# 24-port PoE+ gigabit switch, one rack unit

**Who and why**
- Small offices, schools and shops run phones, cameras and access points from one cabinet. They want data and power on the same cable, and a switch their own caretaker can fit.

**What it must do**
- 24 RJ45 gigabit ports (IEC 60603-7) and 4 SFP uplinks (INF-8074), all at the front and swapped live.
- PoE+ (IEEE 802.3at): 30 W on any port, at least 330 W shared.
- A lamp for each port and four for status, read from the front.
- USB A at the front. Reset and factory defaults must be safe from stray fingers.
- At the rear: C14 mains inlet, 100 to 240 V; USB C console; 3 × 7 mm security slot.

**Fit**
- One rack unit, 44.45 mm high; 450 mm between the rack posts.
- At most 300 mm deep without plugs, for wall cabinets.
- At most 5 kg, so that one person can hold it while bolting it in.
- Takes our existing rack ears: four M3 screws a side, 16 mm apart in depth and 14.5 mm in height, centred 25.5 mm behind the front and at mid-height.

**Duty**
- Runs day and night in room air of 0 to 45 °C, and carries on with one fan stopped.
- No vent opening wider than 6 mm.
- A 100 N pull on the mains cord or security cable must not open the case.

**Business**
- 20,000 a year; a middle-priced product.
- We are a sheet-metal and electronics assembly firm. Final assembly is by hand with ordinary hand tools, with no welding or riveting once electronics are in the case.

The designer's answer:

## 1. What the brief sets

- **Power.** I plan for 380 W of PoE, above the 330 W asked. With about 30 W for logic and fans, a 450 W supply covers it. The input is about 460 W, or 460 / 100 = 4.6 A at the lowest mains, within the inlet's 10 A.
- **Heat.** 460 W comes in and 380 W leaves on the cables, so 80 W stays in the case. For a 15 K rise in warm air the flow is 80 / (1.1 × 1005 × 15) = 4.8 l/s.
- **Rack load.** At the 5 kg limit each side carries 24.5 N, 103 mm behind the ear pattern if the mass lies at mid-depth. The screws sit 10.8 mm from the pattern's centre, so the moment puts 24.5 × 103 / (4 × 10.8) = 58 N on each. With its share of the weight, that is about 65 N.

## 2. Fitting 28 ports into the front

One row of ports needs 24 × 13.97 = 335 mm for the jacks and 4 × 19.5 = 78 mm for the SFP slots. That leaves about 24 mm of the 438 mm front. The USB socket and two buttons take 22 mm with no webs between them, so one row loses.

I stack the ports two high: two bought 2 × 6 jack blocks and two 2 × 1 SFP cages. The main board's top is 6.6 mm above the case's underside, so the 25.5 mm cages end at 32.1 mm. The port lamps fit above them, centred at 35.2 mm.

## 3. Keeping the depth under 300 mm

The supply lies behind the main board. The PoE circuits go on a second board, 11 mm above the main one and just behind the jacks they feed. Adding its 46 mm strip to the main board's depth would take the switch from 258.5 to 304.5 mm. 

The 54 V lead has two contacts a pole: 380 / 54 = 7 A, or 3.5 A each. The supply's three plugs differ, so none fits another's header.

## 4. Air from side to side

Fans in the rear wall would draw from the front, but the jacks form a wall 175 mm wide there and the PHY chips behind them would get little air. Seen from the front, air therefore enters on the left and leaves on the right.

- **Fans.** There are 41.4 mm between floor and cover, so 40 mm fans are the largest standard size that fits. Three blow outward.
- **Sharing the air.** A folded film beside the supply gives it two of the four intake fields, with 78 of the 118 holes. The film ends about 150 mm before the fans, so any working fan can draw from both streams.
- **Openings.** Intake holes are 5 mm round. Exhaust holes are diamonds of 4.3 × 4.0 mm with 0.9 mm webs, just over the sheet's thickness.
- **Uplinks.** A small window to the fourth vent group lets the fans draw some outside air over the SFP cages.
- **Sinks.** Fins run along the flow. The 4 W processor has a sprung sink; the three 2.5 W PHYs have small bonded ones.

## 5. A case that closes over finished electronics

If the tray had the front wall, the loaded main board would have to drop behind it and slide forward through the windows. I put the front on the cover instead, so the board drops straight onto its standoffs.

- **Tray:** 1 mm galvanised steel, with floor, rear wall and inner sides.
- **Cover:** 0.8 mm galvanised steel, with top, front and vented outer sides. It is lowered 15 mm ahead of its place and slid back. Its ramps reach about 14 mm behind the tray's front edge, so a slide under 14 mm would foul.
- **Screws:** three from below and one at the rear. Their toothed heads and bare zinc seats earth the cover.
- **Cord and lock pull:** the rear wall's top flange hooks into both side walls. The flange is parted once for the cover's lip, so I let the nearer hook take the whole top share of a 100 N pull at the inlet, 22 mm up a 39.5 mm wall: 100 × 22 / 39.5 = 56 N. On 2.2 × 1 mm that is 25 MPa in shear.
- **Seams:** dimples 0.35 mm high touch the cover along the sides and rear.

## 6. SFP cages and lamps

The cages are spring-temper phosphor bronze, 0.25 mm thick, because their own walls and dividers supply the grip, kick-out and latch springs. Separate 0.1 mm fingers earth each cage to its window.

LEDs stay on the main board, and clear polycarbonate pipes carry their light forward. The pipes' tapered tips find the windows as the cover slides on.

## 7. Making it at 20,000 a year

| Pieces | Process | What it asks |
|---|---|---|
| Tray, cover | stamped from zinc-coated coil, folded, powder coated outside | one thickness each, corner reliefs, masked contact faces |
| Cage pieces | stamped strip, laser spot welds, tin plating | larger radii for bends along the grain |
| Heat sinks | extruded, sawn, anodised; the large one drilled | one constant section |
| Sink springs | coiled from 0.6 mm stainless wire | free length above the fitted one |
| Light pipes | injection moulded | draft on the combs' legs, gates off the optical faces |
| Duct, supply insulator | polycarbonate film cut on a steel-rule die; duct folded warm | plain outlines |
| Boards | etched, drilled, assembled by reflow and wave | clear rings at screws |

Bought: supply, fans, inlet, jack blocks, SFP connectors, sockets, switches, chips, push pins, screws and clinch hardware.

## 8. Assembly

1. Press standoffs, nuts and earth stud into tray and cover.
2. Snap in the inlet, push on its leads and fit the earth lug.
3. Screw in the fans and stick down the wire saddles.
4. Lay the duct and set the supply and console board on their standoffs.
5. Weld the cages. Solder the main board, then fit sinks and light pipes.
6. Lower the main board, fit the spacers, plug on the PoE board and drive the 21 board screws.
7. Connect the leads and lay them in the saddles.
8. Stick the insulator in the cover, lower it, slide it home and drive four screws.

## 9. Check against the brief

| Target | Verdict |
|---|---|
| 44.45 mm high, 450 mm opening | met: 43.2 and 440 mm |
| 300 mm deep | met: 258.5 mm over the cage mouths |
| 5 kg | met by estimate: 3.8 kg, of which the case is about 2.1 kg and the supply 0.75 kg |
| 24 RJ45, 4 SFP, swapped live | port counts met; swapping to be tested |
| 30 W a port, 330 W shared | covered by the supply's rating; to be tested under load |
| Lamps, USB, console, inlet, lock slot | provided: light pipes for 28 port lamps and 4 status lamps; visibility to be tested |
| Protected buttons | met: behind 2.4 mm pinholes |
| Rack ears | pattern met: 16 mm apart in depth and 14.5 mm in height, centred 25.5 mm behind the front and at mid-height; strength to be tested |
| Day and night at 0 to 45 °C, one fan stopped | to be tested; the life of fans and supply in that heat isn't shown and must be had from their makers |
| Vents under 6 mm | met: 5 mm at most |
| 100 N pull | to be tested, the inlet's snaps included |
| Hand assembly | met: screws, nuts, clips, plugs and adhesive film; nothing is welded or riveted in the case |
| Middle price | not costed |

**Weak spots still open**
- Side vents need free air beside the case; a cabinet with packed sides will starve it. I must ask the buyer how much room the cabinets leave there.
- Two fans move 10.4 l/s in free air against the 4.8 needed, but a stopped fan also lets air back in. The flow left through the case has to be worked out from the fan's curve and the vents' resistance; if it falls short, the fans need backflow flaps.
- An SFP module's 1.0 mm card has only 0.15 mm each side in the connector's 1.3 mm slot, so the cage and connector must sit true on the board. Their tolerances have to be added up before release.
- The SFP latch tongues stand in the module's path until it presses them flush, which adds to the insertion force. The total is still to be calculated and compared with INF-8074.

design.py (build123d, millimetres) builds the pieces and their assembly, and ends with product, the parts list, where each made piece names the folder of its shop programs. Its other words: bodies: what moves as one, the first standing still; joins: how the copies of a body hold; joints: a tree, each at 0 in the pose drawn; flexible: thin and springy; springs: their two ends; cables: drawn only; order: each copy with the way it comes from, and how far; show: about six seconds of the product at work; set: formed after fitting; yearly: how many are made in a year; spec: the ratings, loads, sizes and flows of such a product; tools: tool points with their payload. Part 1 of 2:

FILE: design.py
"""1U rack switch: 24 PoE+ gigabit ports and 4 SFP slots. The ports face +y; the fans blow out toward -x."""
from math import cos, radians, sin

from build123d import *


# Case
W, D, H = 440, 257, 43.2
FRONT, BACK = D / 2, -D / 2
COVER_T, TRAY_T = 0.8, 1.0  # each is also the inside radius of its bends
HEM_R = 0.65  # an open hem, which spares the zinc
RELIEF, CORNER_GAP = 0.5, 0.3
SIDE_HEM, TOP_HEM = 5, 10.5  # their lengths
REAR = BACK + 5  # outer face of the rear wall
DIMPLE_D, DIMPLE_H = 2, 0.35  # the tray bears on the cover with bare dimples, which close the seams
TOE_IN = 0.5  # degrees past square, so that the cover's sides press on them
REAR_H, SIDE_H = H - 2 * (HEM_R + COVER_T) - DIMPLE_H, 42  # the tray's walls
TRAY_X = W / 2 - COVER_T - DIMPLE_H  # outer face of the tray's sides
FLOOR_X = TRAY_X - 2 * TRAY_T
SIDE_Y = (-108, 117)  # the tray's sides stop short of the cover's hems and sill
FLANGE_W = 10  # stiffens the rear wall's top against cord and lock
HOOK_Y, HOOK_W, HOOK_PLAY, GUSSET = -105.1, 2.2, (0.2, 0.4), 15  # the flange's ends hook into slots in the sides
SILL_W = 11  # the cover's front flange
RAMP_W, RAMP_L, RAMP_ANGLE, RAMP_Y = 20, 3, 20, FRONT - SILL_W - 0.3  # its tabs ride up onto the floor
LIP_W, LIP_Z, LIP_GAP = 16, 31, 1  # the cover's rear lip carries the screw's nut
COVER_SLIDE = 15
REAR_SCREW = (54.5, 35.8)  # set a little low, so that its nut clears the lip's bend
SILL_SCREWS = [(x, FRONT - 6) for x in (-150, 10, 170)]
CASE_HEAD, FAN_HEAD, SINK_DEPTH, CLINCH_HOLE = 5, 6, 0.7, 4.2
EAR_HOLE, EAR_HOLES = 4.2, [(y, H / 2 + z) for y in (95, 111) for z in (-7.25, 7.25)]
EAR_BOSS = 7.5  # the ears' screws clamp the cover on these
VENT_Y, VENT_Z = [-83.5 + 50 * i for i in range(4)], 24.5
VENT_PITCH, VENT_HOLE = (5.6, 5.25), (4.3, 4.0)
INTAKE_Z, INTAKE_D, INTAKE_PITCH = 21, 5, (6.3, 5.4)  # perforation of the far side
INTAKE_ROWS = (6, 6, 3, 3)  # two thirds of it feed the supply
INTAKE = (44, 32, 3)  # the tray's windows behind it
BLEED_AT, BLEED = (79, 23), (18, 26, 3)  # the fans draw air over the SFP cages through the fourth vent group
SIDE_DIMPLES = [((a + b) / 2, 7) for a, b in zip(VENT_Y, VENT_Y[1:])]
TOP_DIMPLES = [(x, BACK + TOP_HEM - DIMPLE_D / 2) for x in (-195, -145, -95, -45, 5, 100, 150, 195)]
LOCK_AT, LOCK_SLOT = (-164, 19.5), (3.2, 7.2)  # Kensington security slot, 3 x 7 with room for the coat
INLET_AT, INLET_CUT = (178.6, 22), (27.5, 20)
INLET_FACE, INLET_DEPTH, INLET_BACK, INLET_TAIL = 3, 17, 20, 27  # flange; recess, body and tabs behind its face
INLET_TAB, RECEPTACLE = (0.8, 4.8), (4.5, 7.5, 19)  # push-on terminals
INLET_PINS = {"live": (-7, -2), "neutral": (7, -2), "earth": (0, 2)}  # IEC 60320 C14, seen from outside
EARTH_AT, EARTH_STUD, WASHER_T, LUG_T = (205, -94), 4, 0.5, 0.8

# Fans
FAN, FAN_DEPTH, FAN_HOLES, FAN_Z, FAN_PORT = 40, 20, 32, 22, 36
FAN_X, FAN_Y = -TRAY_X + TRAY_T, VENT_Y[:3]
SADDLES, SADDLE_Z = [(-176, -58.5, 90), (-176, -9, 90), (-117, -20, 0)], 6  # x, y and turn: they hold the leads away from the blades

# Boards
PCB, STANDOFF, TALL_STANDOFF, BOARD_HOLE, STACK = 1.6, 5, 6, 3.2, 11
DECK = STANDOFF + PCB  # top of the main board
POE_Z = DECK + STACK
MAIN_OUTLINE = [(215, 3), (215, 126.5), (4, 126.5), (4, 122), (-176.5, 122), (-176.5, 110), (-215, 110), (-215, 41), (-194, 41), (-194, 3)]
POE_OUTLINE = [(40, 36), (40, 82), (-176, 82), (-176, 36)]
HEADER_Y, HEADER_PINS, HEADER_PITCH = 77, 30, 2.54
MAIN_SCREWS = [(199, 104), (100, 112), (5.5, 111), (-87.2, 90), (-174.3, 89), (205, 12), (100, 12), (0, 12), (-186, 9), (-208, 50)]
RESTS = [(-87.2, 114), (-195.15, 101.5)]  # standoffs under the jacks and cages, where no screw can be driven
SPACERS = [(0.4, HEADER_Y), (-87.2, HEADER_Y), (35, 41), (-87.2, 41), (-171, 41)]
SOC_AT, SOC_SIZE = (66, 62), (27, 27, 2.3)
PHY_AT, PHY_SIZE = [(-30 - 58 * i, 19) for i in range(3)], (17, 17, 1.7)
SINK_BASE, SINK_PINS, PIN_HOLE = 3, [(-16, -26.5), (16, 26.5)], 3.2
SPRING_WIRE, SPRING_D, SPRING_LENGTH, SPRING_FREE = 0.6, 4.8, 6, 8.2
SINK_Z = DECK + SOC_SIZE[2]
PIN_GRIP = PCB + SOC_SIZE[2] + SINK_BASE + SPRING_LENGTH
PUSH_PINS = [(SOC_AT[0] + x, SOC_AT[1] + y) for x, y in SINK_PINS]
SOC_SINK_L, SOC_SINK = 44, dict(width=62, base=SINK_BASE, fins=9, pitch=5.4, fin=1.2, height=14)
PHY_SINK_L, PHY_SINK = 30, dict(width=25.2, base=2, fins=6, pitch=4.8, fin=1.2, height=12)
LOGIC_PLUG, POE_PLUG, CONSOLE_PLUG = (14, 12), (24, 50), (-59, 9)
FAN_PLUGS = [(-117, 9 + 8 * i) for i in range(3)]

# Supply
SUPPLY_AT, SUPPLY_SIZE, FILM = (55, -54), (200, 101.6), 0.5
INSULATOR, INSULATOR_HOLE = (SUPPLY_SIZE[0] + 8, SUPPLY_SIZE[1] + 8, 3), 5
SUPPLY_HOLES = [(x, y) for x in (-95, 95) for y in (-45.8, 45.8)]
SUPPLY_SCREWS = [(SUPPLY_AT[0] + x, SUPPLY_AT[1] + y) for x, y in SUPPLY_HOLES]
SUPPLY_PLUGS = {"mains": (92, -28, 12, 9), "54 V": (-31, 44, 10, 10), "12 V": (-45, 44, 8, 9)}  # x, y and sizes: no plug fits another's header
PLUG_H, POWER_PITCH = 10, 4.2  # the 54 V lead has Mini-Fit Jr plugs, two contacts a pole
POWER_PEG = (3, [(POE_PLUG[0], POE_PLUG[1] - 7.3)])  # hole for that header's peg
DUCT_R, DUCT_H, DUCT_FOOT = 1, 40.5, 15  # the lower insulator folds up into a wall that reaches the intake
DUCT_END = FLOOR_X - SUPPLY_AT[0] - 0.35
DUCT_FLAP, DUCT_NOTCH = (12, 32), (-38, 26, 11)  # shuts the way behind the supply: width, height; passes the leads: x, width, depth

# Console port
CONSOLE_X, CONSOLE_Z, CONSOLE_WINDOW = -127, 9.4, (10.3, 4)
CONSOLE_RECESS, RECESS_DEPTH = (13, 6.5), 0.5  # its floor takes a USB C plug's body, 12.35 x 6.5
CONSOLE_Y, CONSOLE_OVERHANG = REAR + RECESS_DEPTH + TRAY_T + 0.2, 1.3  # rear edge of its board, and the socket's reach past it
CONSOLE_OUTLINE = [(21, 0), (21, 28), (-21, 28), (-21, 0)]
CONSOLE_HOLES, CONSOLE_LEAD = [(-16, 15), (16, 15)], (0, 23)
CONSOLE_SCREWS = [(CONSOLE_X + x, CONSOLE_Y + y) for x, y in CONSOLE_HOLES]

# Front
JACK_X, JACK_SIZE, JACK_PITCH, JACK_FACE = (-43.4, -131), (87, 30, 25.3), 13.97, FRONT + 0.5
JACK_WEB, SHIELD_T = 5, 0.2
JACK_BODY = (JACK_SIZE[0] - 2 * SHIELD_T, JACK_SIZE[1] - 2 * SHIELD_T, JACK_SIZE[2] - SHIELD_T)
JACK_CARRIER = (5 * JACK_PITCH + 9, 1, JACK_WEB)  # holds the contacts
JACK_TAB_W, JACK_TAB = 3, [(-6.5, 0), (-1, 0.42), (-0.3, 0.05)]  # panel tabs as pressed, 0.4 higher when free; root, crest and tip: y and rise
JACK_CHIN = (JACK_SIZE[0], 7, SHIELD_T)  # the shield's flange under the jacks carries the lower tabs
CAGE_X, CAGE_MOUTH = (-185.4, -204.9), FRONT + 1.5
CAGE_T, CAGE_R, CAGE_H, CAGE_L, DIVIDER_L = 0.25, 0.5, 25.5, 57, 38
SFP_W, SFP_H = 14, 8.95  # SFP cage, INF-8074
SFP_CARD_Z = 2.75  # middle of a module's card over its underside, INF-8074
DIVIDER_H = CAGE_H - 2 * CAGE_T - 2 * SFP_H
CAGE_PIN, CAGE_PINS = (0.7, 2.6), [-25 - 7 * i for i in range(5)]
CAGE_HOLE, CAGE_HOLES = 1, [(s * (SFP_W + CAGE_T) / 2, y) for s in (-1, 1) for y in CAGE_PINS]
CAGE_VENT, CAGE_VENTS = 3, [-21 - 9 * i for i in range(4)]
LEAF_Z = (DIVIDER_H - CAGE_T) / 2
TAB, TAB_SLOT, TAB_Y = (0.4, 3), (3.4, 0.5), (-20, -33)  # tabs of divider and floor bear on the front ends of slots in the shell
TONGUE_W, TONGUE_GAP, TONGUE_NOTCH = 7, 0.5, 2  # latch tongue
TONGUE = [(-11.5, 0), (-1.7, 0.55), (-1.2, 0.05)]  # root, knee and tip: y, and the rise toward the module
LATCH_HOLE, LATCH_Y = (3.2, 3.2, 0.3), -3.95  # takes an SFP module's post
# Leaves lanced from both walls of each slot: width, height over the divider, and y and reach inward from root to tip
GRIP = dict(width=3, height=SFP_H / 2, path=[(-3, 0), (-3.5, 0), (-10, 0.4), (-11.5, 0.1)])  # centres the module
KICK_OUT = dict(width=4.2, height=5.3, path=[(-40, 0), (-49, 0), (-46.75, 2.85)])  # the pair pushes a latched module with 13 N, INF-8074
LANCE_GAP, LANCE_L, CROSS_R = 0.3, 11.5, 0.75  # the last for bends along the strip's grain
WINDOW_GAP, CAGE_GAP = 0.4, 0.5  # round what passes through the front
FINGER_T, FINGER_R, FINGER_W, FINGER_PITCH, FINGERS = 0.1, 0.3, 3.2, 3.8, 3  # grounding fingers
FINGER = [(-18, 0), (-15.5, 0), (-1.9, CAGE_GAP - FINGER_T), (-0.1, 0)]  # heel, root, crest and tip: y and rise
FINGER_PRELOAD, SIDE_FINGERS = 0.35, (6.5, CAGE_H - 6.5)  # how far the window presses each crest down; heights of the side strips
USB_AT, USB_SIZE = (181.4, 13.5), (5.7, 19, 13.1)
USB_MOUTH, USB_FLARE = FRONT - COVER_T - 0.3, 0.7  # its flared lips stay behind the front
USB_PIN_Y, USB_LEG = USB_MOUTH - 12.35, 1.5  # its first pin and the holes of its shell
USB_LEGS = [(USB_AT[0] + x, USB_PIN_Y + y) for x in (-2.72, 2.72) for y in (0.73, -6.27)]
BUTTON_X, BUTTON_Z, PINHOLE = (209.4, 191), 10.5, 2.4
BUTTON_Y, BUTTON_TRAVEL = FRONT - 3.2, 0.25  # face of the switches behind the pinholes
STATUS_X, STATUS_Z, STATUS_D = BUTTON_X[0], [16.3 + 5.25 * i for i in range(4)], 2.4
STATUS_LEGS, STATUS_POSTS, STATUS_TIE_Z = [-18 - 5.25 * i for i in range(4)], (-12.5, -39), 3.2
STATUS_FOOT = (8, 2.4, 1.5)  # stands the pipes square on the board
LAMP_Z, PIPE, PIPE_FOOT = 35.2, 2, 1.2
NOSE_L, NOSE_IN = 1.5, 0.5  # the pipes' tips taper, to find their windows
PEG, PEG_HOLE, PEG_HEAD = 1.6, 1.8, (3, 0.7)  # heat-staked under the board
COMB_Z = LAMP_Z - DECK - PIPE / 2  # underside of the combs' bars
POST, POST_LEAD, TIE_END = (2, 4.4), 4, 3  # a comb's posts stand ahead of its legs; its ties run on past the last pipe
PORT_COMB = dict(count=12, pitch=JACK_PITCH / 2, reach=36.5, post=2 * JACK_PITCH, foot=(-7, JACK_SIZE[2]))
UPLINK_COMB = dict(count=4, pitch=(CAGE_X[0] - CAGE_X[1]) / 2, reach=64.5, post=(CAGE_X[0] - CAGE_X[1]) / 2, foot=(-24, CAGE_H))
UPLINK_X = sum(CAGE_X) / 2
COMBS = [(x, PORT_COMB) for x in JACK_X] + [(UPLINK_X, UPLINK_COMB)]

UP = (Align.CENTER, Align.CENTER, Align.MIN)
DOWN = (Align.CENTER, Align.CENTER, Align.MAX)
BEHIND = (Align.CENTER, Align.MAX, Align.MIN)
AFT = (Align.CENTER, Align.MAX, Align.CENTER)


def row(count, pitch, centre=0):
    return [centre + pitch * (i - (count - 1) / 2) for i in range(count)]


# Openings: (x, z) in the front, (y, z) in the sides. The vents are diamonds in clusters of four.
PORT_LEDS = [(x, FRONT - c["reach"]) for at, c in COMBS for x in row(c["count"], c["pitch"], at)]
FRONT_WINDOWS = [  # x, z, width, height
    (sum(JACK_X) / 2, DECK + JACK_SIZE[2] / 2, JACK_X[0] - JACK_X[1] + JACK_SIZE[0] + 2 * WINDOW_GAP, JACK_SIZE[2] + 2 * WINDOW_GAP),
    *[(x, DECK + CAGE_H / 2, SFP_W + 2 * CAGE_T + 2 * CAGE_GAP, CAGE_H + 2 * CAGE_GAP) for x in CAGE_X],
    (*USB_AT, USB_SIZE[0] + 2 * WINDOW_GAP, USB_SIZE[2] + 2 * WINDOW_GAP),
    *[(x, LAMP_Z, PIPE + 2 * WINDOW_GAP, PIPE + 2 * WINDOW_GAP) for x, _ in PORT_LEDS]]
FRONT_HOLES = [(x, BUTTON_Z, PINHOLE) for x in BUTTON_X] + [(STATUS_X, z, STATUS_D + 2 * WINDOW_GAP) for z in STATUS_Z]
REAR_WINDOWS = [(*LOCK_AT, *LOCK_SLOT), (CONSOLE_X, CONSOLE_Z, *CONSOLE_WINDOW), (*INLET_AT, *INLET_CUT)]
CLUSTERS = [(i, j) for n, m in ((4, 3), (3, 2)) for i in row(n, 2) for j in row(m, 2)]
VENTS = [(y + (i + di) * VENT_PITCH[0], VENT_Z + (j + dj) * VENT_PITCH[1])
         for y in VENT_Y for i, j in CLUSTERS for di, dj in ((0.5, 0), (-0.5, 0), (0, 0.5), (0, -0.5))]
INTAKES = [(y, z) for at, rows in zip(VENT_Y, INTAKE_ROWS) for i, z in enumerate(row(max(INTAKE_ROWS), INTAKE_PITCH[1], INTAKE_Z)[:rows])
           for y in row(7 - i % 2, INTAKE_PITCH[0], at)]
DIAMOND = [(VENT_HOLE[0] / 2, 0), (0, VENT_HOLE[1] / 2), (-VENT_HOLE[0] / 2, 0), (0, -VENT_HOLE[1] / 2)]
FAN_SCREWS = [(y, z) for at in FAN_Y for y in row(2, FAN_HOLES, at) for z in row(2, FAN_HOLES, FAN_Z)]
FAN_SEAT_AT = [Pos(-TRAY_X, y, z) * Rot(Y=-90) for y, z in FAN_SCREWS]
CASE_SCREW_AT = [Pos(REAR_SCREW[0], REAR, REAR_SCREW[1]) * Rot(X=90)] + [Pos(x, y) * Rot(X=180) for x, y in SILL_SCREWS]
COVER_NUT_AT = [at * Pos(Z=-TRAY_T - COVER_T) * Rot(X=180) for at in CASE_SCREW_AT]
EAR_BOSS_AT, DIMPLE_AT = [[Pos(s * TRAY_X, y, z) * Rot(Y=90 * s) for s in (-1, 1) for y, z in places] for places in (EAR_HOLES, SIDE_DIMPLES)]
EAR_NUT_AT = [at * Pos(Z=DIMPLE_H - TRAY_T) * Rot(Y=180) for at in EAR_BOSS_AT]
HOOK = [(FLOOR_X, REAR + FLANGE_W), (FLOOR_X, SIDE_Y[0]), (TRAY_X - TRAY_T - 0.15, HOOK_Y - HOOK_W / 2), (TRAY_X, HOOK_Y - HOOK_W / 2),
        (TRAY_X, HOOK_Y + HOOK_W / 2), (FLOOR_X - GUSSET / 3, HOOK_Y + HOOK_W / 2), (FLOOR_X - GUSSET, REAR + FLANGE_W)]
HOOK_SLOT = (HOOK_W + HOOK_PLAY[0], TRAY_T + HOOK_PLAY[1])
LOW_POSTS, TALL_POSTS = MAIN_SCREWS + SPACERS, SUPPLY_SCREWS + CONSOLE_SCREWS
PEGS = [(at + x, FRONT - c["reach"] + POST_LEAD) for at, c in COMBS for x in (-c["post"], c["post"])]
PEGS += [(STATUS_X, FRONT + y) for y in STATUS_POSTS]


def folded(t, *points, radius=None):
    """Section of a sheet along its middle line; the inside radius is one thickness unless it is given."""
    with BuildSketch(mode=Mode.PRIVATE) as section:
        with BuildLine():
            FilletPolyline(*points, radius=(radius or t) + t / 2)
        trace(line_width=t)
    return section.sketch


def hem(length):
    """Section of the cover's hem: the fold touches x = 0, the outer face lies on y = 0."""
    r = HEM_R + COVER_T
    with BuildSketch(mode=Mode.PRIVATE) as section:
        with Locations((r, -r)):
            Circle(r)
            Circle(HEM_R, mode=Mode.SUBTRACT)
            Rectangle(r, 2 * r, align=(Align.MIN, Align.CENTER), mode=Mode.SUBTRACT)
        with Locations((r, -2 * r)):
            Rectangle(length - r, COVER_T, align=Align.MIN)
    return section.sketch


def countersink(head):
    CounterSinkHole(head / 2 - SINK_DEPTH, head / 2, TRAY_T, 90)


def emboss(d):
    """A round boss, pressed out of the tray's sheet from behind."""
    for z, mode in ((0, Mode.ADD), (-TRAY_T, Mode.SUBTRACT)):
        with Locations((0, 0, z)):
            Cone(d / 2 + DIMPLE_H, d / 2, DIMPLE_H, align=UP, mode=mode)


def make_cover():
    t, x, z = COVER_T, (W - COVER_T) / 2, H - COVER_T / 2
    inner = W / 2 - t - CORNER_GAP  # half width of the front
    fold = HEM_R + t
    lip_y = REAR + TRAY_T + t / 2
    notch = 2 * t + RELIEF
    with BuildPart() as cover:
        # top and sides
        with BuildSketch(Plane.XZ.offset(-FRONT)):
            add(folded(t, (-x, 0), (-x, z), (x, z), (x, 0)))
        extrude(amount=D - fold)
        with Locations((0, FRONT, H - notch)):
            Box(W, notch, notch, align=BEHIND, mode=Mode.SUBTRACT)
        # front, with the sill that lies on the tray's floor
        with BuildSketch(Plane.YZ):
            add(folded(t, (FRONT - notch, z), (FRONT - t / 2, z), (FRONT - t / 2, TRAY_T + t / 2), (FRONT - SILL_W, TRAY_T + t / 2)))
        extrude(amount=inner, both=True)
        with Locations([(s * W / 2, FRONT, H) for s in (-1, 1)]):
            Box(2 * notch, 2 * notch, 2 * notch, mode=Mode.SUBTRACT)
        with BuildSketch([Plane.YZ.offset(u) for u, _ in SILL_SCREWS]):
            sill, slope = TRAY_T + t / 2, radians(RAMP_ANGLE)
            add(folded(t, (RAMP_Y + 1, sill), (RAMP_Y, sill), (RAMP_Y - RAMP_L * cos(slope), sill + RAMP_L * sin(slope))))
        extrude(amount=RAMP_W / 2, both=True)
        # rear hem of the top, which lies on the tray's flange; a lip turns down from it behind the rear wall
        with BuildSketch(Plane.YZ):
            with Locations((BACK, H)):
                add(hem(TOP_HEM))
        extrude(amount=W / 2 - 2 * fold - CORNER_GAP, both=True)
        leaf, root = H - 2 * fold + t / 2, REAR + TRAY_T - t - RELIEF
        with Locations((REAR_SCREW[0], root, leaf)):
            Box(LIP_W + 2 * LIP_GAP, TOP_HEM, t, align=(Align.CENTER, Align.MIN, Align.CENTER), mode=Mode.SUBTRACT)
        with BuildSketch(Plane.YZ.offset(REAR_SCREW[0])):
            add(folded(t, (root, leaf), (lip_y, leaf), (lip_y, LIP_Z)))
        extrude(amount=LIP_W / 2, both=True)
        # rear hems of the sides
        with BuildSketch():
            with Locations(Location((-W / 2, BACK), 90)):
                add(hem(SIDE_HEM))
            mirror(about=Plane.YZ)
        extrude(amount=H - 2 * fold)
        # port, lamp and button openings
        with BuildSketch(Plane.XZ.offset(-FRONT)):
            for u, v, w, h in FRONT_WINDOWS:
                with Locations((u, v)):
                    Rectangle(w, h)
            for u, v, d in FRONT_HOLES:
                with Locations((u, v)):
                    Circle(d / 2)
        extrude(amount=t, mode=Mode.SUBTRACT)
        with Locations(COVER_NUT_AT):
            Hole(CLINCH_HOLE / 2, t)
        # ear holes, intake and exhaust
        with BuildSketch(Plane.YZ.offset(W / 2), Plane.YZ.offset(t - W / 2)):
            with Locations(EAR_HOLES):
                Circle(EAR_HOLE / 2)
        with BuildSketch(Plane.YZ.offset(W / 2)):
            with Locations(INTAKES):
                Circle(INTAKE_D / 2)
        with BuildSketch(Plane.YZ.offset(t - W / 2)):
            with Locations(VENTS):
                Polygon(*DIAMOND, align=None)
        extrude(amount=-t, mode=Mode.SUBTRACT, clean=False)
    return cover.part

def make_tray():
    t, x, top = TRAY_T, TRAY_X - TRAY_T / 2, REAR_H - TRAY_T / 2
    with BuildPart() as tray:
        with BuildSketch(Plane.YZ):
            add(folded(t, (FRONT - CORNER_GAP, t / 2), (REAR + t / 2, t / 2), (REAR + t / 2, top), (REAR + FLANGE_W, top)))
        extrude(amount=FLOOR_X, both=True)
        with BuildSketch(Plane.XZ.offset(-SIDE_Y[1])):
            add(folded(t, (-x, SIDE_H), (-x, t / 2), (x, t / 2), (x, SIDE_H)))
        extrude(amount=SIDE_Y[1] - SIDE_Y[0])
        # the flange's hooks, caught in their slots as the sides fold up
        with Locations((0, HOOK_Y, top)):
            Box(W, *HOOK_SLOT, mode=Mode.SUBTRACT)
        with BuildSketch(Plane.XY.offset(REAR_H)):
            Polygon(*HOOK, align=None)
            mirror(about=Plane.YZ)
        extrude(amount=-t)
        # the flange parts for the cover's lip, and the wall runs on up between two reliefs
        with Locations((REAR_SCREW[0], REAR + t / 2, REAR_H)):
            Box(LIP_W + t, 2 * FLANGE_W, 2 * t + RELIEF, align=DOWN, mode=Mode.SUBTRACT)
            Box(LIP_W - t, t, 2 * t + RELIEF, align=DOWN)
        with Locations(DIMPLE_AT + [Pos(*at, REAR_H) for at in TOP_DIMPLES]):
            emboss(DIMPLE_D)
        # floor: clinch standoffs and earth stud
        with Locations(LOW_POSTS + RESTS + TALL_POSTS):
            Hole(CLINCH_HOLE / 2)
        with Locations(EARTH_AT):
            Hole(EARTH_STUD / 2)
        # rear wall, sunk round the console port
        for y, mode in ((REAR + t, Mode.ADD), (REAR, Mode.SUBTRACT)):
            with BuildSketch(Plane.XZ.offset(-y)):
                with Locations((CONSOLE_X, CONSOLE_Z)):
                    Rectangle(*[size + 2 * RECESS_DEPTH for size in CONSOLE_RECESS])
            extrude(amount=-RECESS_DEPTH, taper=45, mode=mode)
        with BuildSketch(Plane.XZ.offset(-REAR)):
            for u, v, w, h in REAR_WINDOWS:
                with Locations((u, v)):
                    Rectangle(w, h)
        extrude(amount=-t - RECESS_DEPTH, mode=Mode.SUBTRACT)
        with Locations(CASE_SCREW_AT):
            countersink(CASE_HEAD)
        # seats for 40 mm fans on one side, intake windows on the other
        with BuildSketch(Plane.YZ.offset(-TRAY_X)):
            with Locations([(y, FAN_Z) for y in FAN_Y]):
                Circle(FAN_PORT / 2)
            with Locations(BLEED_AT):
                RectangleRounded(*BLEED)
        extrude(amount=t, mode=Mode.SUBTRACT)
        with Locations(FAN_SEAT_AT):
            countersink(FAN_HEAD)
        with BuildSketch(Plane.YZ.offset(TRAY_X)):
            with Locations([(y, INTAKE_Z) for y in VENT_Y]):
                RectangleRounded(*INTAKE)
        extrude(amount=-t, mode=Mode.SUBTRACT)
        # clinch nuts for the rack ears
        with Locations(EAR_BOSS_AT):
            emboss(EAR_BOSS)
            Hole(CLINCH_HOLE / 2, t)
    return tray.part


def make_insulator():
    """Stuck to the cover over the supply"""
    with BuildPart() as film:
        with BuildSketch():
            RectangleRounded(*INSULATOR)
        extrude(amount=FILM)
    return film.part


def make_duct():
    """Insulates the supply from the floor, and leads the air of two intakes through it"""
    t, fold, x, y = FILM, DUCT_R + FILM, INSULATOR[0] / 2, INSULATOR[1] / 2
    with BuildPart() as duct:
        with BuildSketch():
            Polygon((fold - x, -y), (x, -y), (x, y - DUCT_FOOT), (fold - x, y - DUCT_FOOT), align=None)
        extrude(amount=t)
        with BuildSketch(Plane.YZ.offset(fold - x)):
            add(folded(t, (y - DUCT_FOOT, t / 2), (y - t / 2, t / 2), (y - t / 2, DUCT_H), radius=DUCT_R))
        extrude(amount=DUCT_END + x - fold)
        with BuildSketch(Plane.XZ.offset(y)):
            add(folded(t, (DUCT_FOOT - x, t / 2), (t / 2 - x, t / 2), (t / 2 - x, DUCT_FLAP[1]), radius=DUCT_R))
        extrude(amount=DUCT_FLAP[0])
        with Locations((DUCT_NOTCH[0], y, DUCT_H)):
            Box(DUCT_NOTCH[1], 2 * t, DUCT_NOTCH[2], align=DOWN, mode=Mode.SUBTRACT)
        with Locations(SUPPLY_HOLES):
            Hole(INSULATOR_HOLE / 2)
    return duct.part


def bare_board(outline, *holes):
    """holes: a diameter and its places, for each size"""
    with BuildPart() as board:
        with BuildSketch():
            Polygon(*outline, align=None)
            fillet(vertices(), 2)
            for d, places in holes:
                with Locations(places):
                    Circle(d / 2, mode=Mode.SUBTRACT)
        extrude(amount=PCB)
    return board.part


def make_main_board():
    cage_holes = [(at + x, CAGE_MOUTH + y) for at in CAGE_X for x, y in CAGE_HOLES]
    return bare_board(MAIN_OUTLINE, (BOARD_HOLE, LOW_POSTS), (PIN_HOLE, PUSH_PINS), (PEG_HOLE, PEGS), (CAGE_HOLE, cage_holes), (USB_LEG, USB_LEGS))


def make_poe_board():
    return bare_board(POE_OUTLINE, (BOARD_HOLE, SPACERS), POWER_PEG)


def make_console_board():
    return bare_board(CONSOLE_OUTLINE, (BOARD_HOLE, CONSOLE_HOLES))


def leaf_heights(leaf):
    return row(2, DIVIDER_H + 2 * leaf["height"], CAGE_H / 2)


def make_cage_shell():
    """Roof, sides and rear flap of a 2 x 1 SFP cage; the mouth is at y = 0."""
    t, r, x, z = CAGE_T, CAGE_R, (SFP_W + CAGE_T) / 2, CAGE_H - CAGE_T / 2
    with BuildPart() as shell:
        with BuildSketch(Plane.XZ):
            add(folded(t, (-x, 0), (-x, z), (x, z), (x, 0), radius=r))
        extrude(amount=CAGE_L)
        with BuildSketch(Plane.YZ):
            add(folded(t, (-CAGE_L + 1, z), (-CAGE_L - CROSS_R - t / 2, z), (-CAGE_L - CROSS_R - t / 2, t), radius=CROSS_R))
        extrude(amount=SFP_W / 2 - r, both=True)
        with Locations(CAGE_HOLES):
            Box(t, *CAGE_PIN, align=DOWN)
        # vents in the roof, and across the divider's hollow
        with Locations([at for y in CAGE_VENTS for at in (Pos(0, y, CAGE_H), Pos(0, y, CAGE_H / 2) * Rot(Y=90))]):
            Hole(CAGE_VENT / 2, SFP_W)
        with Locations([(0, y, height) for y in TAB_Y for height in (0, CAGE_H / 2 - LEAF_Z, CAGE_H / 2 + LEAF_Z)]):
            Box(2 * SFP_W, *TAB_SLOT, align=AFT, mode=Mode.SUBTRACT)
        for leaf in (GRIP, KICK_OUT):
            root = leaf["path"][0][0]
            with Locations([(0, root, height) for height in leaf_heights(leaf)]):
                Box(2 * SFP_W, LANCE_L, leaf["width"] + 2 * LANCE_GAP, align=AFT, mode=Mode.SUBTRACT)
            with BuildSketch([Plane.XY.offset(height) for height in leaf_heights(leaf)]):
                add(folded(t, *[(x - reach, y) for y, reach in leaf["path"]], radius=CROSS_R))
                mirror(about=Plane.YZ)
            extrude(amount=leaf["width"] / 2, both=True)
    return shell.part


def make_cage_divider():
    """Parts the two slots; each leaf has a sprung tongue that leans on the module and catches its latch post."""
    t, z, root = CAGE_T, LEAF_Z, TONGUE[0][0]
    with BuildPart() as divider:
        with BuildSketch(Plane.YZ):
            add(folded(t, (-DIVIDER_L, z), (-t / 2, z), (-t / 2, -z), (-DIVIDER_L, -z), radius=CROSS_R))
        extrude(amount=SFP_W / 2, both=True)
        with Locations([(0, y, s * z) for y in TAB_Y for s in (-1, 1)]):
            Box(SFP_W + 2 * TAB[0], TAB[1], t, align=AFT)
        with Locations([(0, 0, s * (DIVIDER_H - TONGUE_NOTCH) / 2) for s in (-1, 1)]):
            Box(TONGUE_W + 2 * TONGUE_GAP, -root, TONGUE_NOTCH, align=AFT, mode=Mode.SUBTRACT)
        with BuildSketch(Plane.YZ):
            for s in (-1, 1):
                add(folded(t, *[(y, s * (z + rise)) for y, rise in [(root - 1, 0), *TONGUE]], radius=CROSS_R))
        extrude(amount=TONGUE_W / 2, both=True)
        with BuildSketch():
            with Locations((0, LATCH_Y)):
                RectangleRounded(*LATCH_HOLE)
        extrude(amount=DIVIDER_H, both=True, mode=Mode.SUBTRACT)
    return divider.part


def make_cage_fingers():
    """Bowed fingers that ground a cage to its window, drawn as pressed; the tips slide on the shell, which is z = 0."""
    with BuildPart() as strip:
        with BuildSketch(Plane.YZ):
            add(folded(FINGER_T, *[(y, rise + FINGER_T / 2) for y, rise in FINGER], radius=FINGER_R))
        extrude(amount=((FINGERS - 1) * FINGER_PITCH + FINGER_W) / 2, both=True)
        with Locations([(x, 0) for x in row(FINGERS - 1, FINGER_PITCH)]):
            Box(FINGER_PITCH - FINGER_W, -FINGER[1][0], 4 * CAGE_GAP, align=AFT, mode=Mode.SUBTRACT)
    return strip.part


def make_cage_floor():
    with BuildPart() as floor:
        Box(SFP_W, DIVIDER_L, CAGE_T, align=BEHIND)
        with Locations([(0, y) for y in TAB_Y]):
            Box(SFP_W + 2 * TAB[0], TAB[1], CAGE_T, align=BEHIND)
    return floor.part


def sink_section(width, base, fins, pitch, fin, height):
    with BuildSketch(mode=Mode.PRIVATE) as section:
        Rectangle(width, base, align=(Align.CENTER, Align.MIN))
        with Locations([(y, base) for y in row(fins, pitch)]):
            Rectangle(fin, height, align=(Align.CENTER, Align.MIN))
        fillet(vertices(), 0.5)
    return section.sketch


def make_processor_sink():
    with BuildPart() as sink:
        with BuildSketch(Plane.YZ):
            add(sink_section(**SOC_SINK))
        extrude(amount=SOC_SINK_L / 2, both=True)
        with Locations(SINK_PINS):
            Hole(PIN_HOLE / 2)
    return sink.part


def make_phy_sink():
    with BuildPart() as sink:
        with BuildSketch(Plane.YZ):
            add(sink_section(**PHY_SINK))
        extrude(amount=PHY_SINK_L / 2, both=True)
    return sink.part


def staked_peg():
    Cylinder(PEG / 2, PCB, align=DOWN)
    with Locations((0, 0, -PCB)):
        Cylinder(PEG_HEAD[0] / 2, PEG_HEAD[1], align=DOWN)


def light_comb(count, pitch, reach, post, foot):
    """Square light pipes: each rises from an LED, turns at a 45 degree mirror and runs to the front at y = 0.
    foot: where the front tie stands on the jacks or cages, as y and z."""
    tie_y = POST_LEAD - reach
    with BuildPart() as comb:
        with BuildSketch([Plane.YZ.offset(x) for x in row(count, pitch)]):
            Polygon((-NOSE_L, COMB_Z), (-NOSE_L, COMB_Z + PIPE), (PIPE / 2 - reach, COMB_Z + PIPE), (-PIPE / 2 - reach, COMB_Z), align=None)
        extrude(amount=PIPE / 2, both=True)
        with Locations([(x, -NOSE_L / 2, COMB_Z + PIPE / 2) for x in row(count, pitch)]):
            Wedge(PIPE, NOSE_L, PIPE, NOSE_IN, NOSE_IN, PIPE - NOSE_IN, PIPE - NOSE_IN)
        with BuildSketch(Plane.XY.offset(COMB_Z)):
            with Locations([(x, -reach) for x in row(count, pitch)]):
                Rectangle(PIPE, PIPE)
        extrude(amount=PIPE_FOOT - COMB_Z, taper=0.6)
        with Locations([(0, y, COMB_Z) for y in (foot[0], tie_y)]):
            Box((count - 1) * pitch + 2 * TIE_END, 3, 1.5, align=UP)
        with BuildSketch():
            with Locations((-post, tie_y), (post, tie_y)):
                Rectangle(*POST)
        extrude(amount=COMB_Z, taper=-0.6)
        with Locations((-post, tie_y), (post, tie_y)):
            staked_peg()
        with Locations((-post, *foot), (post, *foot)):
            Cone(1, 1.1, COMB_Z - foot[1], align=UP)
    return comb.part


def make_port_light_pipe():
    return light_comb(**PORT_COMB)


def make_uplink_light_pipe():
    return light_comb(**UPLINK_COMB)


def make_status_light_pipe():
    """Four round pipes in one plane, tied to two posts."""
    with BuildPart() as pipe:
        for y, z in zip(STATUS_LEGS, STATUS_Z):
            with BuildLine(Plane.YZ):
                FilletPolyline((y, PIPE_FOOT), (y, z - DECK), (-NOSE_L, z - DECK), radius=4.5)
            with BuildSketch(Plane.XY.offset(PIPE_FOOT)):
                with Locations((0, y)):
                    Circle(STATUS_D / 2)
            sweep()
            with Locations((0, -NOSE_L, z - DECK)):
                Cone(STATUS_D / 2, STATUS_D / 2 - NOSE_IN, NOSE_L, rotation=(-90, 0, 0), align=UP)
        for y, top in zip(STATUS_POSTS, (STATUS_Z[-1] - DECK, STATUS_TIE_Z + 1.5)):
            with Locations((0, y)):
                Cylinder(2.1 / 2, top, align=UP)
                Box(*STATUS_FOOT, align=UP)
                staked_peg()
        with Locations((0, sum(STATUS_POSTS) / 2, STATUS_TIE_Z)):
            Cylinder(0.8, STATUS_POSTS[0] - STATUS_POSTS[1], rotation=(90, 0, 0))
    return pipe.part


def tube(outer, bore, length):
    with BuildPart() as part:
        Cylinder(outer / 2, length, align=UP)
        Hole(bore / 2)
    return part.part


def make_sink_spring():
    return tube(SPRING_D, SPRING_D - 2 * SPRING_WIRE, SPRING_LENGTH)


# Bought parts

def jack_openings():
    """2 x 6 RJ45 jacks to IEC 60603-7, latches outward; the face is at y = 0."""
    catch = 2.4
    with Locations([Pos(x, 0, JACK_SIZE[2] / 2) * Rot(Y=turn) * Pos(Z=JACK_WEB / 2) for x in row(6, JACK_PITCH) for turn in (0, 180)]):
        Box(11.9, catch + 6.3, 6.8, align=BEHIND, mode=Mode.SUBTRACT)
        Box(6.3, catch, 8.3, align=BEHIND, mode=Mode.SUBTRACT)
        Box(4.06, catch, 9.7, align=BEHIND, mode=Mode.SUBTRACT)
        with Locations((0, -catch)):
            Box(6.3, 8.6, 9.7, align=BEHIND, mode=Mode.SUBTRACT)


def make_jack_block():
    with BuildPart() as block:
        with Locations((0, -SHIELD_T)):
            Box(*JACK_BODY, align=BEHIND)
        Box(*JACK_CHIN, align=BEHIND, mode=Mode.SUBTRACT)
        jack_openings()
        with Locations((0, -1.5, JACK_SIZE[2] / 2)):
            Box(*JACK_CARRIER, mode=Mode.SUBTRACT)
    return block.part


def make_jack_shield():
    """Spring tabs over and under each pair of ports ground it to its window."""
    t, z, root = SHIELD_T, (JACK_SIZE[2] - SHIELD_T) / 2, JACK_TAB[0][0]
    with BuildPart() as shield:
        Box(*JACK_SIZE, align=BEHIND)
        with Locations((0, -SHIELD_T)):
            Box(*JACK_BODY, align=BEHIND, mode=Mode.SUBTRACT)
        Box(*JACK_CHIN, align=BEHIND)
        jack_openings()
        with Locations([(x, -t) for x in row(6, JACK_PITCH)]):
            Box(JACK_TAB_W + 2 * LANCE_GAP, -root - t, JACK_SIZE[2], align=BEHIND, mode=Mode.SUBTRACT)
        with BuildSketch([Plane.YZ.offset(x) for x in row(6, JACK_PITCH)]):
            for s in (-1, 1):
                add(folded(t, *[(y, JACK_SIZE[2] / 2 + s * (z + rise)) for y, rise in [(root - 0.4, 0), *JACK_TAB]]))
        extrude(amount=JACK_TAB_W / 2, both=True)
    return shield.part


def make_jack_contacts():
    """Eight spring wires a port at 1.02 pitch, on their carrier."""
    with BuildPart() as contacts:
        with Locations((0, -1.5)):
            Box(*JACK_CARRIER)
        with BuildSketch([Plane.YZ.offset(x) for at in row(6, JACK_PITCH) for x in row(8, 1.02, at)]):
            Polygon((-1, JACK_WEB / 2), (-8, 5.3), (-8, 4.9), (-2, JACK_WEB / 2), align=None)
            mirror(about=Plane.XZ)
        extrude(amount=0.22, both=True)
    return contacts.part


def make_sfp_connector():
    """Stacked 2 x 20 connector, INF-8074: it begins 38.4 behind the mouth, and its slots are centred on the cards of two modules
    that lie on the divider, the lower one upside down. Its neck leaves room for the kick-out leaves."""
    face, tower, height = -38.4, -48.8, DIVIDER_H + 2 * (5.4 - CAGE_T)
    with BuildPart() as connector:
        with Locations((0, tower)):
            Box(13, 7.6, CAGE_H - 1, align=BEHIND)
        with Locations((0, face, CAGE_H / 2)):
            Box(11.2, 7.6, height, align=AFT)
            Box(8, face - tower, height, align=AFT)
        with Locations([(0, face, z) for z in row(2, DIVIDER_H + 2 * SFP_CARD_Z, CAGE_H / 2)]):
            Box(9.4, 6, 1.3, align=AFT, mode=Mode.SUBTRACT)
        chamfer([edge for wire in faces().sort_by(Axis.Y)[-1].inner_wires() for edge in wire.edges()], 0.4)
    return connector.part


def make_usb_socket():
    """Upright USB A, opening 12.5 x 5.1, with flared lips."""
    with BuildPart() as socket:
        Box(*USB_SIZE, align=AFT)
        with BuildSketch(Plane.XZ):
            Rectangle(USB_SIZE[0] + 2 * USB_FLARE, USB_SIZE[2] + 2 * USB_FLARE)
        extrude(amount=USB_FLARE, taper=45)
        Box(5.1, 9, 12.5, align=AFT, mode=Mode.SUBTRACT)
        with Locations((1, -0.5)):
            Box(1.84, 8.5, 11.1, align=AFT)
        with Locations((0, -3, DECK - USB_AT[1])):
            Box(USB_SIZE[0], USB_SIZE[1] - 3, 0.5, align=BEHIND)
    return socket.part

def make_button_body():
    """Right-angle tactile switch; its own dome returns the plunger."""
    with BuildPart() as body:
        Box(7.3, 6.5, 7.3, align=BEHIND)
        with Locations((0, 0, BUTTON_Z - DECK)):
            Cylinder(1.8, 2 * (1 + BUTTON_TRAVEL), rotation=(90, 0, 0), mode=Mode.SUBTRACT)
    return body.part


def make_button_plunger():
    with BuildPart() as plunger:
        with Locations((0, -1)):
            Cylinder(1.75, 2.6, rotation=(-90, 0, 0), align=UP)
    return plunger.part


def make_console_socket():
    """USB C, opening 8.34 x 2.56; the mouth is at y = 0."""
    with BuildPart() as socket:
        with BuildSketch(Plane.XZ):
            SlotOverall(8.94, 3.16)
        extrude(amount=-7.35)
        with BuildSketch(Plane.XZ):
            SlotOverall(8.34, 2.56)
        extrude(amount=-6.2, mode=Mode.SUBTRACT)
        with Locations((0, 4)):
            Box(6.69, 5, 0.7)
        with Locations((0, 7.35, TALL_STANDOFF + PCB - CONSOLE_Z)):
            Box(6, 5, 0.4, align=BEHIND)
    return socket.part


def make_inlet():
    """IEC 60320 C14, snap-in; z = 0 is the panel's face and +z points out."""
    w, h = INLET_CUT[0] - 0.5, INLET_CUT[1] - 0.5
    panel = 1.2  # the wall with its coat
    with BuildPart() as inlet:
        with BuildSketch():
            RectangleRounded(31.5, 24, 1.5)
        extrude(amount=INLET_FACE)
        Box(w, h, INLET_BACK - INLET_FACE, align=DOWN)
        with BuildSketch(Plane.YZ):
            Polygon((h / 2, -panel), (h / 2 + 0.8, -panel), (h / 2, -panel - 4), align=None)
            mirror(about=Plane.YZ)
        extrude(amount=4, both=True)
        with BuildSketch(Plane.XY.offset(INLET_FACE)):
            Rectangle(24.25, 16.3)
            chamfer(vertices().group_by(Axis.Y)[-1], 4.5)
            fillet(vertices(), 1)
        extrude(amount=-INLET_DEPTH, mode=Mode.SUBTRACT)
        with Locations(*INLET_PINS.values()):
            Box(2, 4, 2 * INLET_BACK, mode=Mode.SUBTRACT)
    return inlet.part


def inlet_pin(length):
    with BuildPart() as pin:
        with Locations((0, 0, INLET_FACE - INLET_BACK)):
            Box(2, 4, INLET_BACK - INLET_DEPTH + length, align=UP)
            Box(*INLET_TAB, INLET_TAIL - INLET_BACK, align=DOWN)
        chamfer(faces().sort_by(Axis.Z)[-1].edges(), 0.5)
    return pin.part


def make_receptacle():
    """Sleeved push-on terminal; z = 0 is its mouth."""
    with BuildPart() as receptacle:
        Box(*RECEPTACLE, align=DOWN)
        Box(*INLET_TAB, INLET_TAIL - INLET_BACK, align=DOWN, mode=Mode.SUBTRACT)
        with Locations((0, 0, INLET_BACK - INLET_TAIL)):
            Cylinder(1.5, RECEPTACLE[2], align=DOWN, mode=Mode.SUBTRACT)
    return receptacle.part


def make_saddle():
    with BuildPart() as saddle:
        Box(19, 19, 1.2, align=UP)
        Box(13, 5, 10, align=UP)
        with Locations((0, 0, SADDLE_Z - TRAY_T)):
            Box(10.5, 5, 7, mode=Mode.SUBTRACT)
    return saddle.part


def make_supply():
    """Open frame: heat sinks along the air, with chokes, bulk capacitor and transformer between them."""
    with BuildPart() as supply:
        Box(*SUPPLY_SIZE, PCB, align=UP)
        with Locations(SUPPLY_HOLES):
            Hole(BOARD_HOLE / 2)
        with Locations((0, 0, PCB)):
            with Locations((0, -34), (20, 30)):
                Box(120, 4, 26, align=UP)
                with Locations((0, 0, 26)):
                    Box(120, 14, 2, align=UP)
            with Locations((-35, -3), (38, -3)):
                Box(36, 34, 26, align=UP)
            with Locations((2, -3)):
                Cylinder(15, 28, align=UP)
            with Locations((78, 8), (78, -10)):
                Box(20, 12, 20, align=UP)
            with Locations([(-76, y) for y in row(4, 15)]):
                Cylinder(6.25, 25, align=UP)
            for x, y, *size in SUPPLY_PLUGS.values():
                with Locations((x, y)):
                    Box(*size, PLUG_H, align=UP)
    return supply.part


def make_fan_frame():
    """40 mm fan, holes 32 apart; it blows toward -z."""
    with BuildPart() as frame:
        with BuildSketch():
            RectangleRounded(FAN, FAN, 3)
            Circle(19, mode=Mode.SUBTRACT)
            with GridLocations(FAN_HOLES, FAN_HOLES, 2, 2):
                Circle(3.5 / 2, mode=Mode.SUBTRACT)
        extrude(amount=FAN_DEPTH)
        Cylinder(10, 3, align=UP)
        with PolarLocations(14.5, 4, 45):
            Box(10, 1.5, 2, align=UP)
    return frame.part


def make_fan_rotor():
    with BuildPart() as rotor:
        with Locations((0, 0, 11)):
            with PolarLocations(13.5, 7):
                Box(11, 0.9, 15, rotation=(-35, 0, 0))
            Cylinder(18.4, 15, mode=Mode.INTERSECT)
            Cylinder(10, 15.6)
    return rotor.part


def chip(size):
    with BuildPart() as package:
        Box(*size, align=UP)
    return package.part


def make_header():
    with BuildPart() as header:
        Box(HEADER_PINS * HEADER_PITCH, HEADER_PITCH, 2.5, align=UP)
        with GridLocations(HEADER_PITCH, 0, HEADER_PINS, 1):
            Box(0.64, 0.64, 8.5, align=UP)
    return header.part


def make_header_socket():
    with BuildPart() as socket:
        Box(HEADER_PINS * HEADER_PITCH, HEADER_PITCH, STACK - 2.5, align=UP)
        with GridLocations(HEADER_PITCH, 0, HEADER_PINS, 1):
            Box(0.8, 0.8, 7, align=UP, mode=Mode.SUBTRACT)
    return socket.part


def make_push_pin():
    """z = 0 is the barb's shoulder, under the board."""
    with BuildPart() as pin:
        Cylinder(1.5, PIN_GRIP, align=UP)
        Cone(1.1, 1.95, 2.5, align=DOWN)
        Box(1, 4, 10, mode=Mode.SUBTRACT)
        with Locations((0, 0, PIN_GRIP)):
            Cylinder(3, 1.5, align=UP)
    return pin.part


def cross_recess(z, size):
    with Locations((0, 0, z)):
        for turn in (0, 90):
            Box(size, 0.6, 2, rotation=(0, 0, turn), mode=Mode.SUBTRACT)


def make_pan_screw():
    with BuildPart() as screw:
        Cylinder(2.8, 2.4, align=UP)
        fillet(edges().sort_by(Axis.Z)[-1], 1.3)
        Cylinder(1.5, 6, align=DOWN)
        cross_recess(2.4, 3)
    return screw.part


def countersunk_screw(d, head, length):
    """The head is undercut for thin sheet."""
    with BuildPart() as screw:
        Cone(head / 2 - SINK_DEPTH, head / 2, SINK_DEPTH, align=DOWN)
        Cylinder(d / 2, length, align=DOWN)
        cross_recess(0, 2.4)
    return screw.part


def hexagon(across, height, bore, depth, stud=0):
    with BuildPart() as part:
        with BuildSketch():
            RegularPolygon(across / 2, 6, major_radius=False)
        extrude(amount=height)
        with Locations((0, 0, height)):
            Hole(bore / 2, depth)
        if stud:
            Cylinder(bore / 2, stud, align=DOWN)
    return part.part


def clinch_nut(shank):
    with BuildPart() as nut:
        Cylinder(6.3 / 2, 1.5, align=UP)
        Cylinder(CLINCH_HOLE / 2, shank, align=DOWN)
        Hole(1.5)
    return nut.part


def make_stud():
    with BuildPart() as stud:
        Cylinder(EARTH_STUD / 2, 10, align=UP)
    return stud.part


def make_earth_lug():
    with BuildPart() as lug:
        Cylinder(4, LUG_T, align=UP)
        with Locations((-8, 0)):
            Box(10, 4, LUG_T, align=UP)
        with Locations((-11, 0, 2.2)):
            Cylinder(2, 6, rotation=(0, 90, 0))
        Hole(4.3 / 2)
    return lug.part


if __name__ == "__main__":
    INLET = Pos(INLET_AT[0], REAR, INLET_AT[1]) * Rot(X=90)
    FANS = [Pos(FAN_X, y, FAN_Z) * Rot(Y=90) for y in FAN_Y]
    CAGES = [Pos(x, CAGE_MOUTH, DECK) for x in CAGE_X]
    STRIPS = [Pos(Z=CAGE_H)] + [Pos(s * (SFP_W / 2 + CAGE_T), 0, z) * Rot(Y=90 * s) for s in (-1, 1) for z in SIDE_FINGERS] + [Rot(Y=180)]
    BOARD_SCREWS = [(*at, DECK) for at in MAIN_SCREWS] + [(*at, TALL_STANDOFF + PCB) for at in TALL_POSTS] + [(*at, POE_Z + PCB) for at in SPACERS]

    def copies(piece, places):
        return [Location(at) * piece for at in places]

    assembly = Compound(children=[
        Location() * make_tray(),  # Tray-1
        Location() * make_cover(),  # Cover-1
        *copies(countersunk_screw(3, CASE_HEAD, 4), CASE_SCREW_AT),  # Case screw
        *copies(clinch_nut(0.75), COVER_NUT_AT),  # Cover nut
        *copies(clinch_nut(0.9), EAR_NUT_AT),  # Ear nut
        *copies(tube(CLINCH_HOLE, 3, STANDOFF), LOW_POSTS + RESTS),  # Standoff
        *copies(tube(CLINCH_HOLE, 3, TALL_STANDOFF), TALL_POSTS),  # Tall standoff
        *copies(hexagon(5, STACK, 3, 6, stud=5), [(*at, DECK) for at in SPACERS]),  # Spacer
        *copies(make_pan_screw(), BOARD_SCREWS),  # Board screw
        INLET * make_inlet(),  # Inlet-1
        *copies(inlet_pin(12), [INLET * Pos(INLET_PINS[pole]) for pole in ("live", "neutral")]),  # Inlet pin
        INLET * Pos(INLET_PINS["earth"]) * inlet_pin(15),  # Inlet earth pin-1
        *copies(make_receptacle(), [INLET * Pos(*at, INLET_FACE - INLET_BACK) for at in INLET_PINS.values()]),  # Receptacle
        Pos(EARTH_AT) * make_stud(),  # Earth stud-1
        *copies(tube(8, 4.3, WASHER_T), [(*EARTH_AT, TRAY_T + z) for z in (0, WASHER_T + LUG_T)]),  # Toothed washer
        Pos(*EARTH_AT, TRAY_T + WASHER_T) * Rot(Z=-60) * make_earth_lug(),  # Earth lug-1
        Pos(*EARTH_AT, TRAY_T + 2 * WASHER_T + LUG_T) * hexagon(7, 3.2, 4, 3.2),  # Earth nut-1
        Pos(*SUPPLY_AT, TRAY_T) * make_duct(),  # Duct-1
        Pos(*SUPPLY_AT, H - COVER_T - FILM) * make_insulator(),  # Insulator-1
        Pos(*SUPPLY_AT, TALL_STANDOFF) * make_supply(),  # Power supply-1
        *copies(make_fan_frame(), FANS),  # Fan frame
        *copies(make_fan_rotor(), FANS),  # Fan rotor
        *copies(countersunk_screw(4, FAN_HEAD, 10), FAN_SEAT_AT),  # Fan screw
        *copies(make_saddle(), [Pos(x, y, TRAY_T) * Rot(Z=turn) for x, y, turn in SADDLES]),  # Wire saddle
        Pos(Z=STANDOFF) * make_main_board(),  # Main board-1
        *copies(make_jack_block(), [(x, JACK_FACE, DECK) for x in JACK_X]),  # Jack block
        *copies(make_jack_shield(), [(x, JACK_FACE, DECK) for x in JACK_X]),  # Jack shield
        *copies(make_jack_contacts(), [(x, JACK_FACE, DECK + JACK_SIZE[2] / 2) for x in JACK_X]),  # Jack contacts
        *copies(make_cage_shell(), CAGES),  # Cage shell
        *copies(make_cage_divider(), [at * Pos(Z=CAGE_H / 2) for at in CAGES]),  # Cage divider
        *copies(make_cage_floor(), CAGES),  # Cage floor
        *copies(make_cage_fingers(), [cage * at for cage in CAGES for at in STRIPS]),  # Cage fingers
        *copies(make_sfp_connector(), CAGES),  # SFP connector
        Pos(USB_AT[0], USB_MOUTH, USB_AT[1]) * make_usb_socket(),  # USB socket-1
        *copies(make_button_body(), [(x, BUTTON_Y, DECK) for x in BUTTON_X]),  # Button switch
        *copies(make_button_plunger(), [(x, BUTTON_Y, BUTTON_Z) for x in BUTTON_X]),  # Button plunger
        Pos(*SOC_AT, DECK) * chip(SOC_SIZE),  # Switch chip-1
        *copies(chip(PHY_SIZE), [(*at, DECK) for at in PHY_AT]),  # PHY chip
        Pos(*SOC_AT, SINK_Z) * make_processor_sink(),  # Processor sink-1
        *copies(make_phy_sink(), [(*at, DECK + PHY_SIZE[2]) for at in PHY_AT]),  # PHY sink
        *copies(make_push_pin(), [(*at, STANDOFF) for at in PUSH_PINS]),  # Push pin
        *copies(make_sink_spring(), [(*at, SINK_Z + SINK_BASE) for at in PUSH_PINS]),  # Sink spring
        *copies(make_port_light_pipe(), [(x, FRONT, DECK) for x in JACK_X]),  # Port light pipe
        Pos(UPLINK_X, FRONT, DECK) * make_uplink_light_pipe(),  # Uplink light pipe-1
        Pos(STATUS_X, FRONT, DECK) * make_status_light_pipe(),  # Status light pipe-1
        *copies(make_header(), [(x, HEADER_Y, DECK) for x in JACK_X]),  # Header
        *copies(make_header_socket(), [(x, HEADER_Y, DECK + 2.5) for x in JACK_X]),  # Header socket
        Pos(Z=POE_Z) * make_poe_board(),  # PoE board-1
        Pos(CONSOLE_X, CONSOLE_Y, TALL_STANDOFF) * make_console_board(),  # Console board-1
        Pos(CONSOLE_X, CONSOLE_Y - CONSOLE_OVERHANG, CONSOLE_Z) * make_console_socket(),  # Console socket-1
    ])


def each(name, count):
    return [f"{name}-{i + 1}" for i in range(count)]


def put(names, way=(0, 0, 1), travel=45):
    return {"put": names, "from": list(way), "travel": travel}


def lead(d, colour, *points):
    """A wire through points (x, y, z, direction)."""
    return {"d": d, "finish": f"{colour} plastic", "through": [["case", list(p[:3]), list(p[3])] for p in points]}


def supply_pin(plug, dx, dy=0):
    x, y, *_ = SUPPLY_PLUGS[plug]
    return SUPPLY_AT[0] + x + dx, SUPPLY_AT[1] + y + dy, TALL_STANDOFF + PCB + PLUG_H


def inlet_terminal(pole):
    """Points of a lead from its tab to the end of the receptacle's sleeve."""
    x, z = INLET_PINS[pole]
    return [(INLET_AT[0] + x, REAR - INLET_FACE + y, INLET_AT[1] + z, AHEAD) for y in (INLET_TAIL, INLET_BACK + RECEPTACLE[2])]


def saddled(n, lane):
    """Where a lead passes through a saddle; lane: its place across the opening."""
    x, y, turn = SADDLES[n]
    return (x, y + lane, SADDLE_Z, (1, 0, 0)) if turn else (x + lane, y, SADDLE_Z, AHEAD)


def thread(male, d, pitch, start, end):
    return {"male": male, "d": d, "pitch": pitch, "from": [0, 0, start], "to": [0, 0, end]}


RISE, FALL, AHEAD, ASTERN = (0, 0, 1), (0, 0, -1), (0, 1, 0), (0, -1, 0)
GREY = "#a4a6a8 paint"
FAN_UNIT = "fan 40 x 20 12 V 2 W 11 CFM 90 Pa, four-wire"
INLET_UNIT = "IEC C14 inlet 250 V 10 A, snap-in for 1.2 mm panels, 4.8 mm tabs"
JACK_UNIT = "RJ45 jack block 2 x 6, shielded, with panel ground tabs and gigabit PoE+ magnetics"
BUTTON_UNIT = "tactile switch 6 x 6, right-angle, 1.6 N"
BUTTONS = ("reset", "defaults")
LIGHT_PIPES = [*each("Port light pipe", 2), "Uplink light pipe-1", "Status light pipe-1"]
CLINCHED = each("Standoff", len(LOW_POSTS + RESTS)) + each("Tall standoff", len(TALL_POSTS)) + ["Earth stud-1"]
EAR_NUTS, COVER_NUTS, FINGER_STRIPS = each("Ear nut", 8), each("Cover nut", 4), each("Cage fingers", 12)

product = {
    "name": "24-port PoE+ gigabit rack switch",
    "yearly": 20000,
    "pieces": {
        "Tray": {"folder": "tray", "material": "galvanised steel DX51D", "finish": GREY},  # tray and cover are bare zinc inside and where they meet
        "Cover": {"folder": "cover", "material": "galvanised steel DX51D", "finish": GREY},
        "Insulator": {"folder": "insulator", "material": "PC V0", "finish": "black plastic"},
        "Duct": {"folder": "duct", "material": "PC V0", "finish": "black plastic"},
        "Main board": {"folder": "main_board", "material": "FR4", "finish": "green plastic"},
        "PoE board": {"folder": "poe_board", "material": "FR4", "finish": "green plastic"},
        "Console board": {"folder": "console_board", "material": "FR4", "finish": "green plastic"},
        "Cage shell": {"folder": "cage_shell", "material": "phosphor bronze", "finish": "tin"},  # the cages are of spring temper strip
        "Cage divider": {"folder": "cage_divider", "material": "phosphor bronze", "finish": "tin"},
        "Cage floor": {"folder": "cage_floor", "material": "phosphor bronze", "finish": "tin"},
        "Cage fingers": {"folder": "cage_fingers", "material": "phosphor bronze", "finish": "tin", "flexible": True},
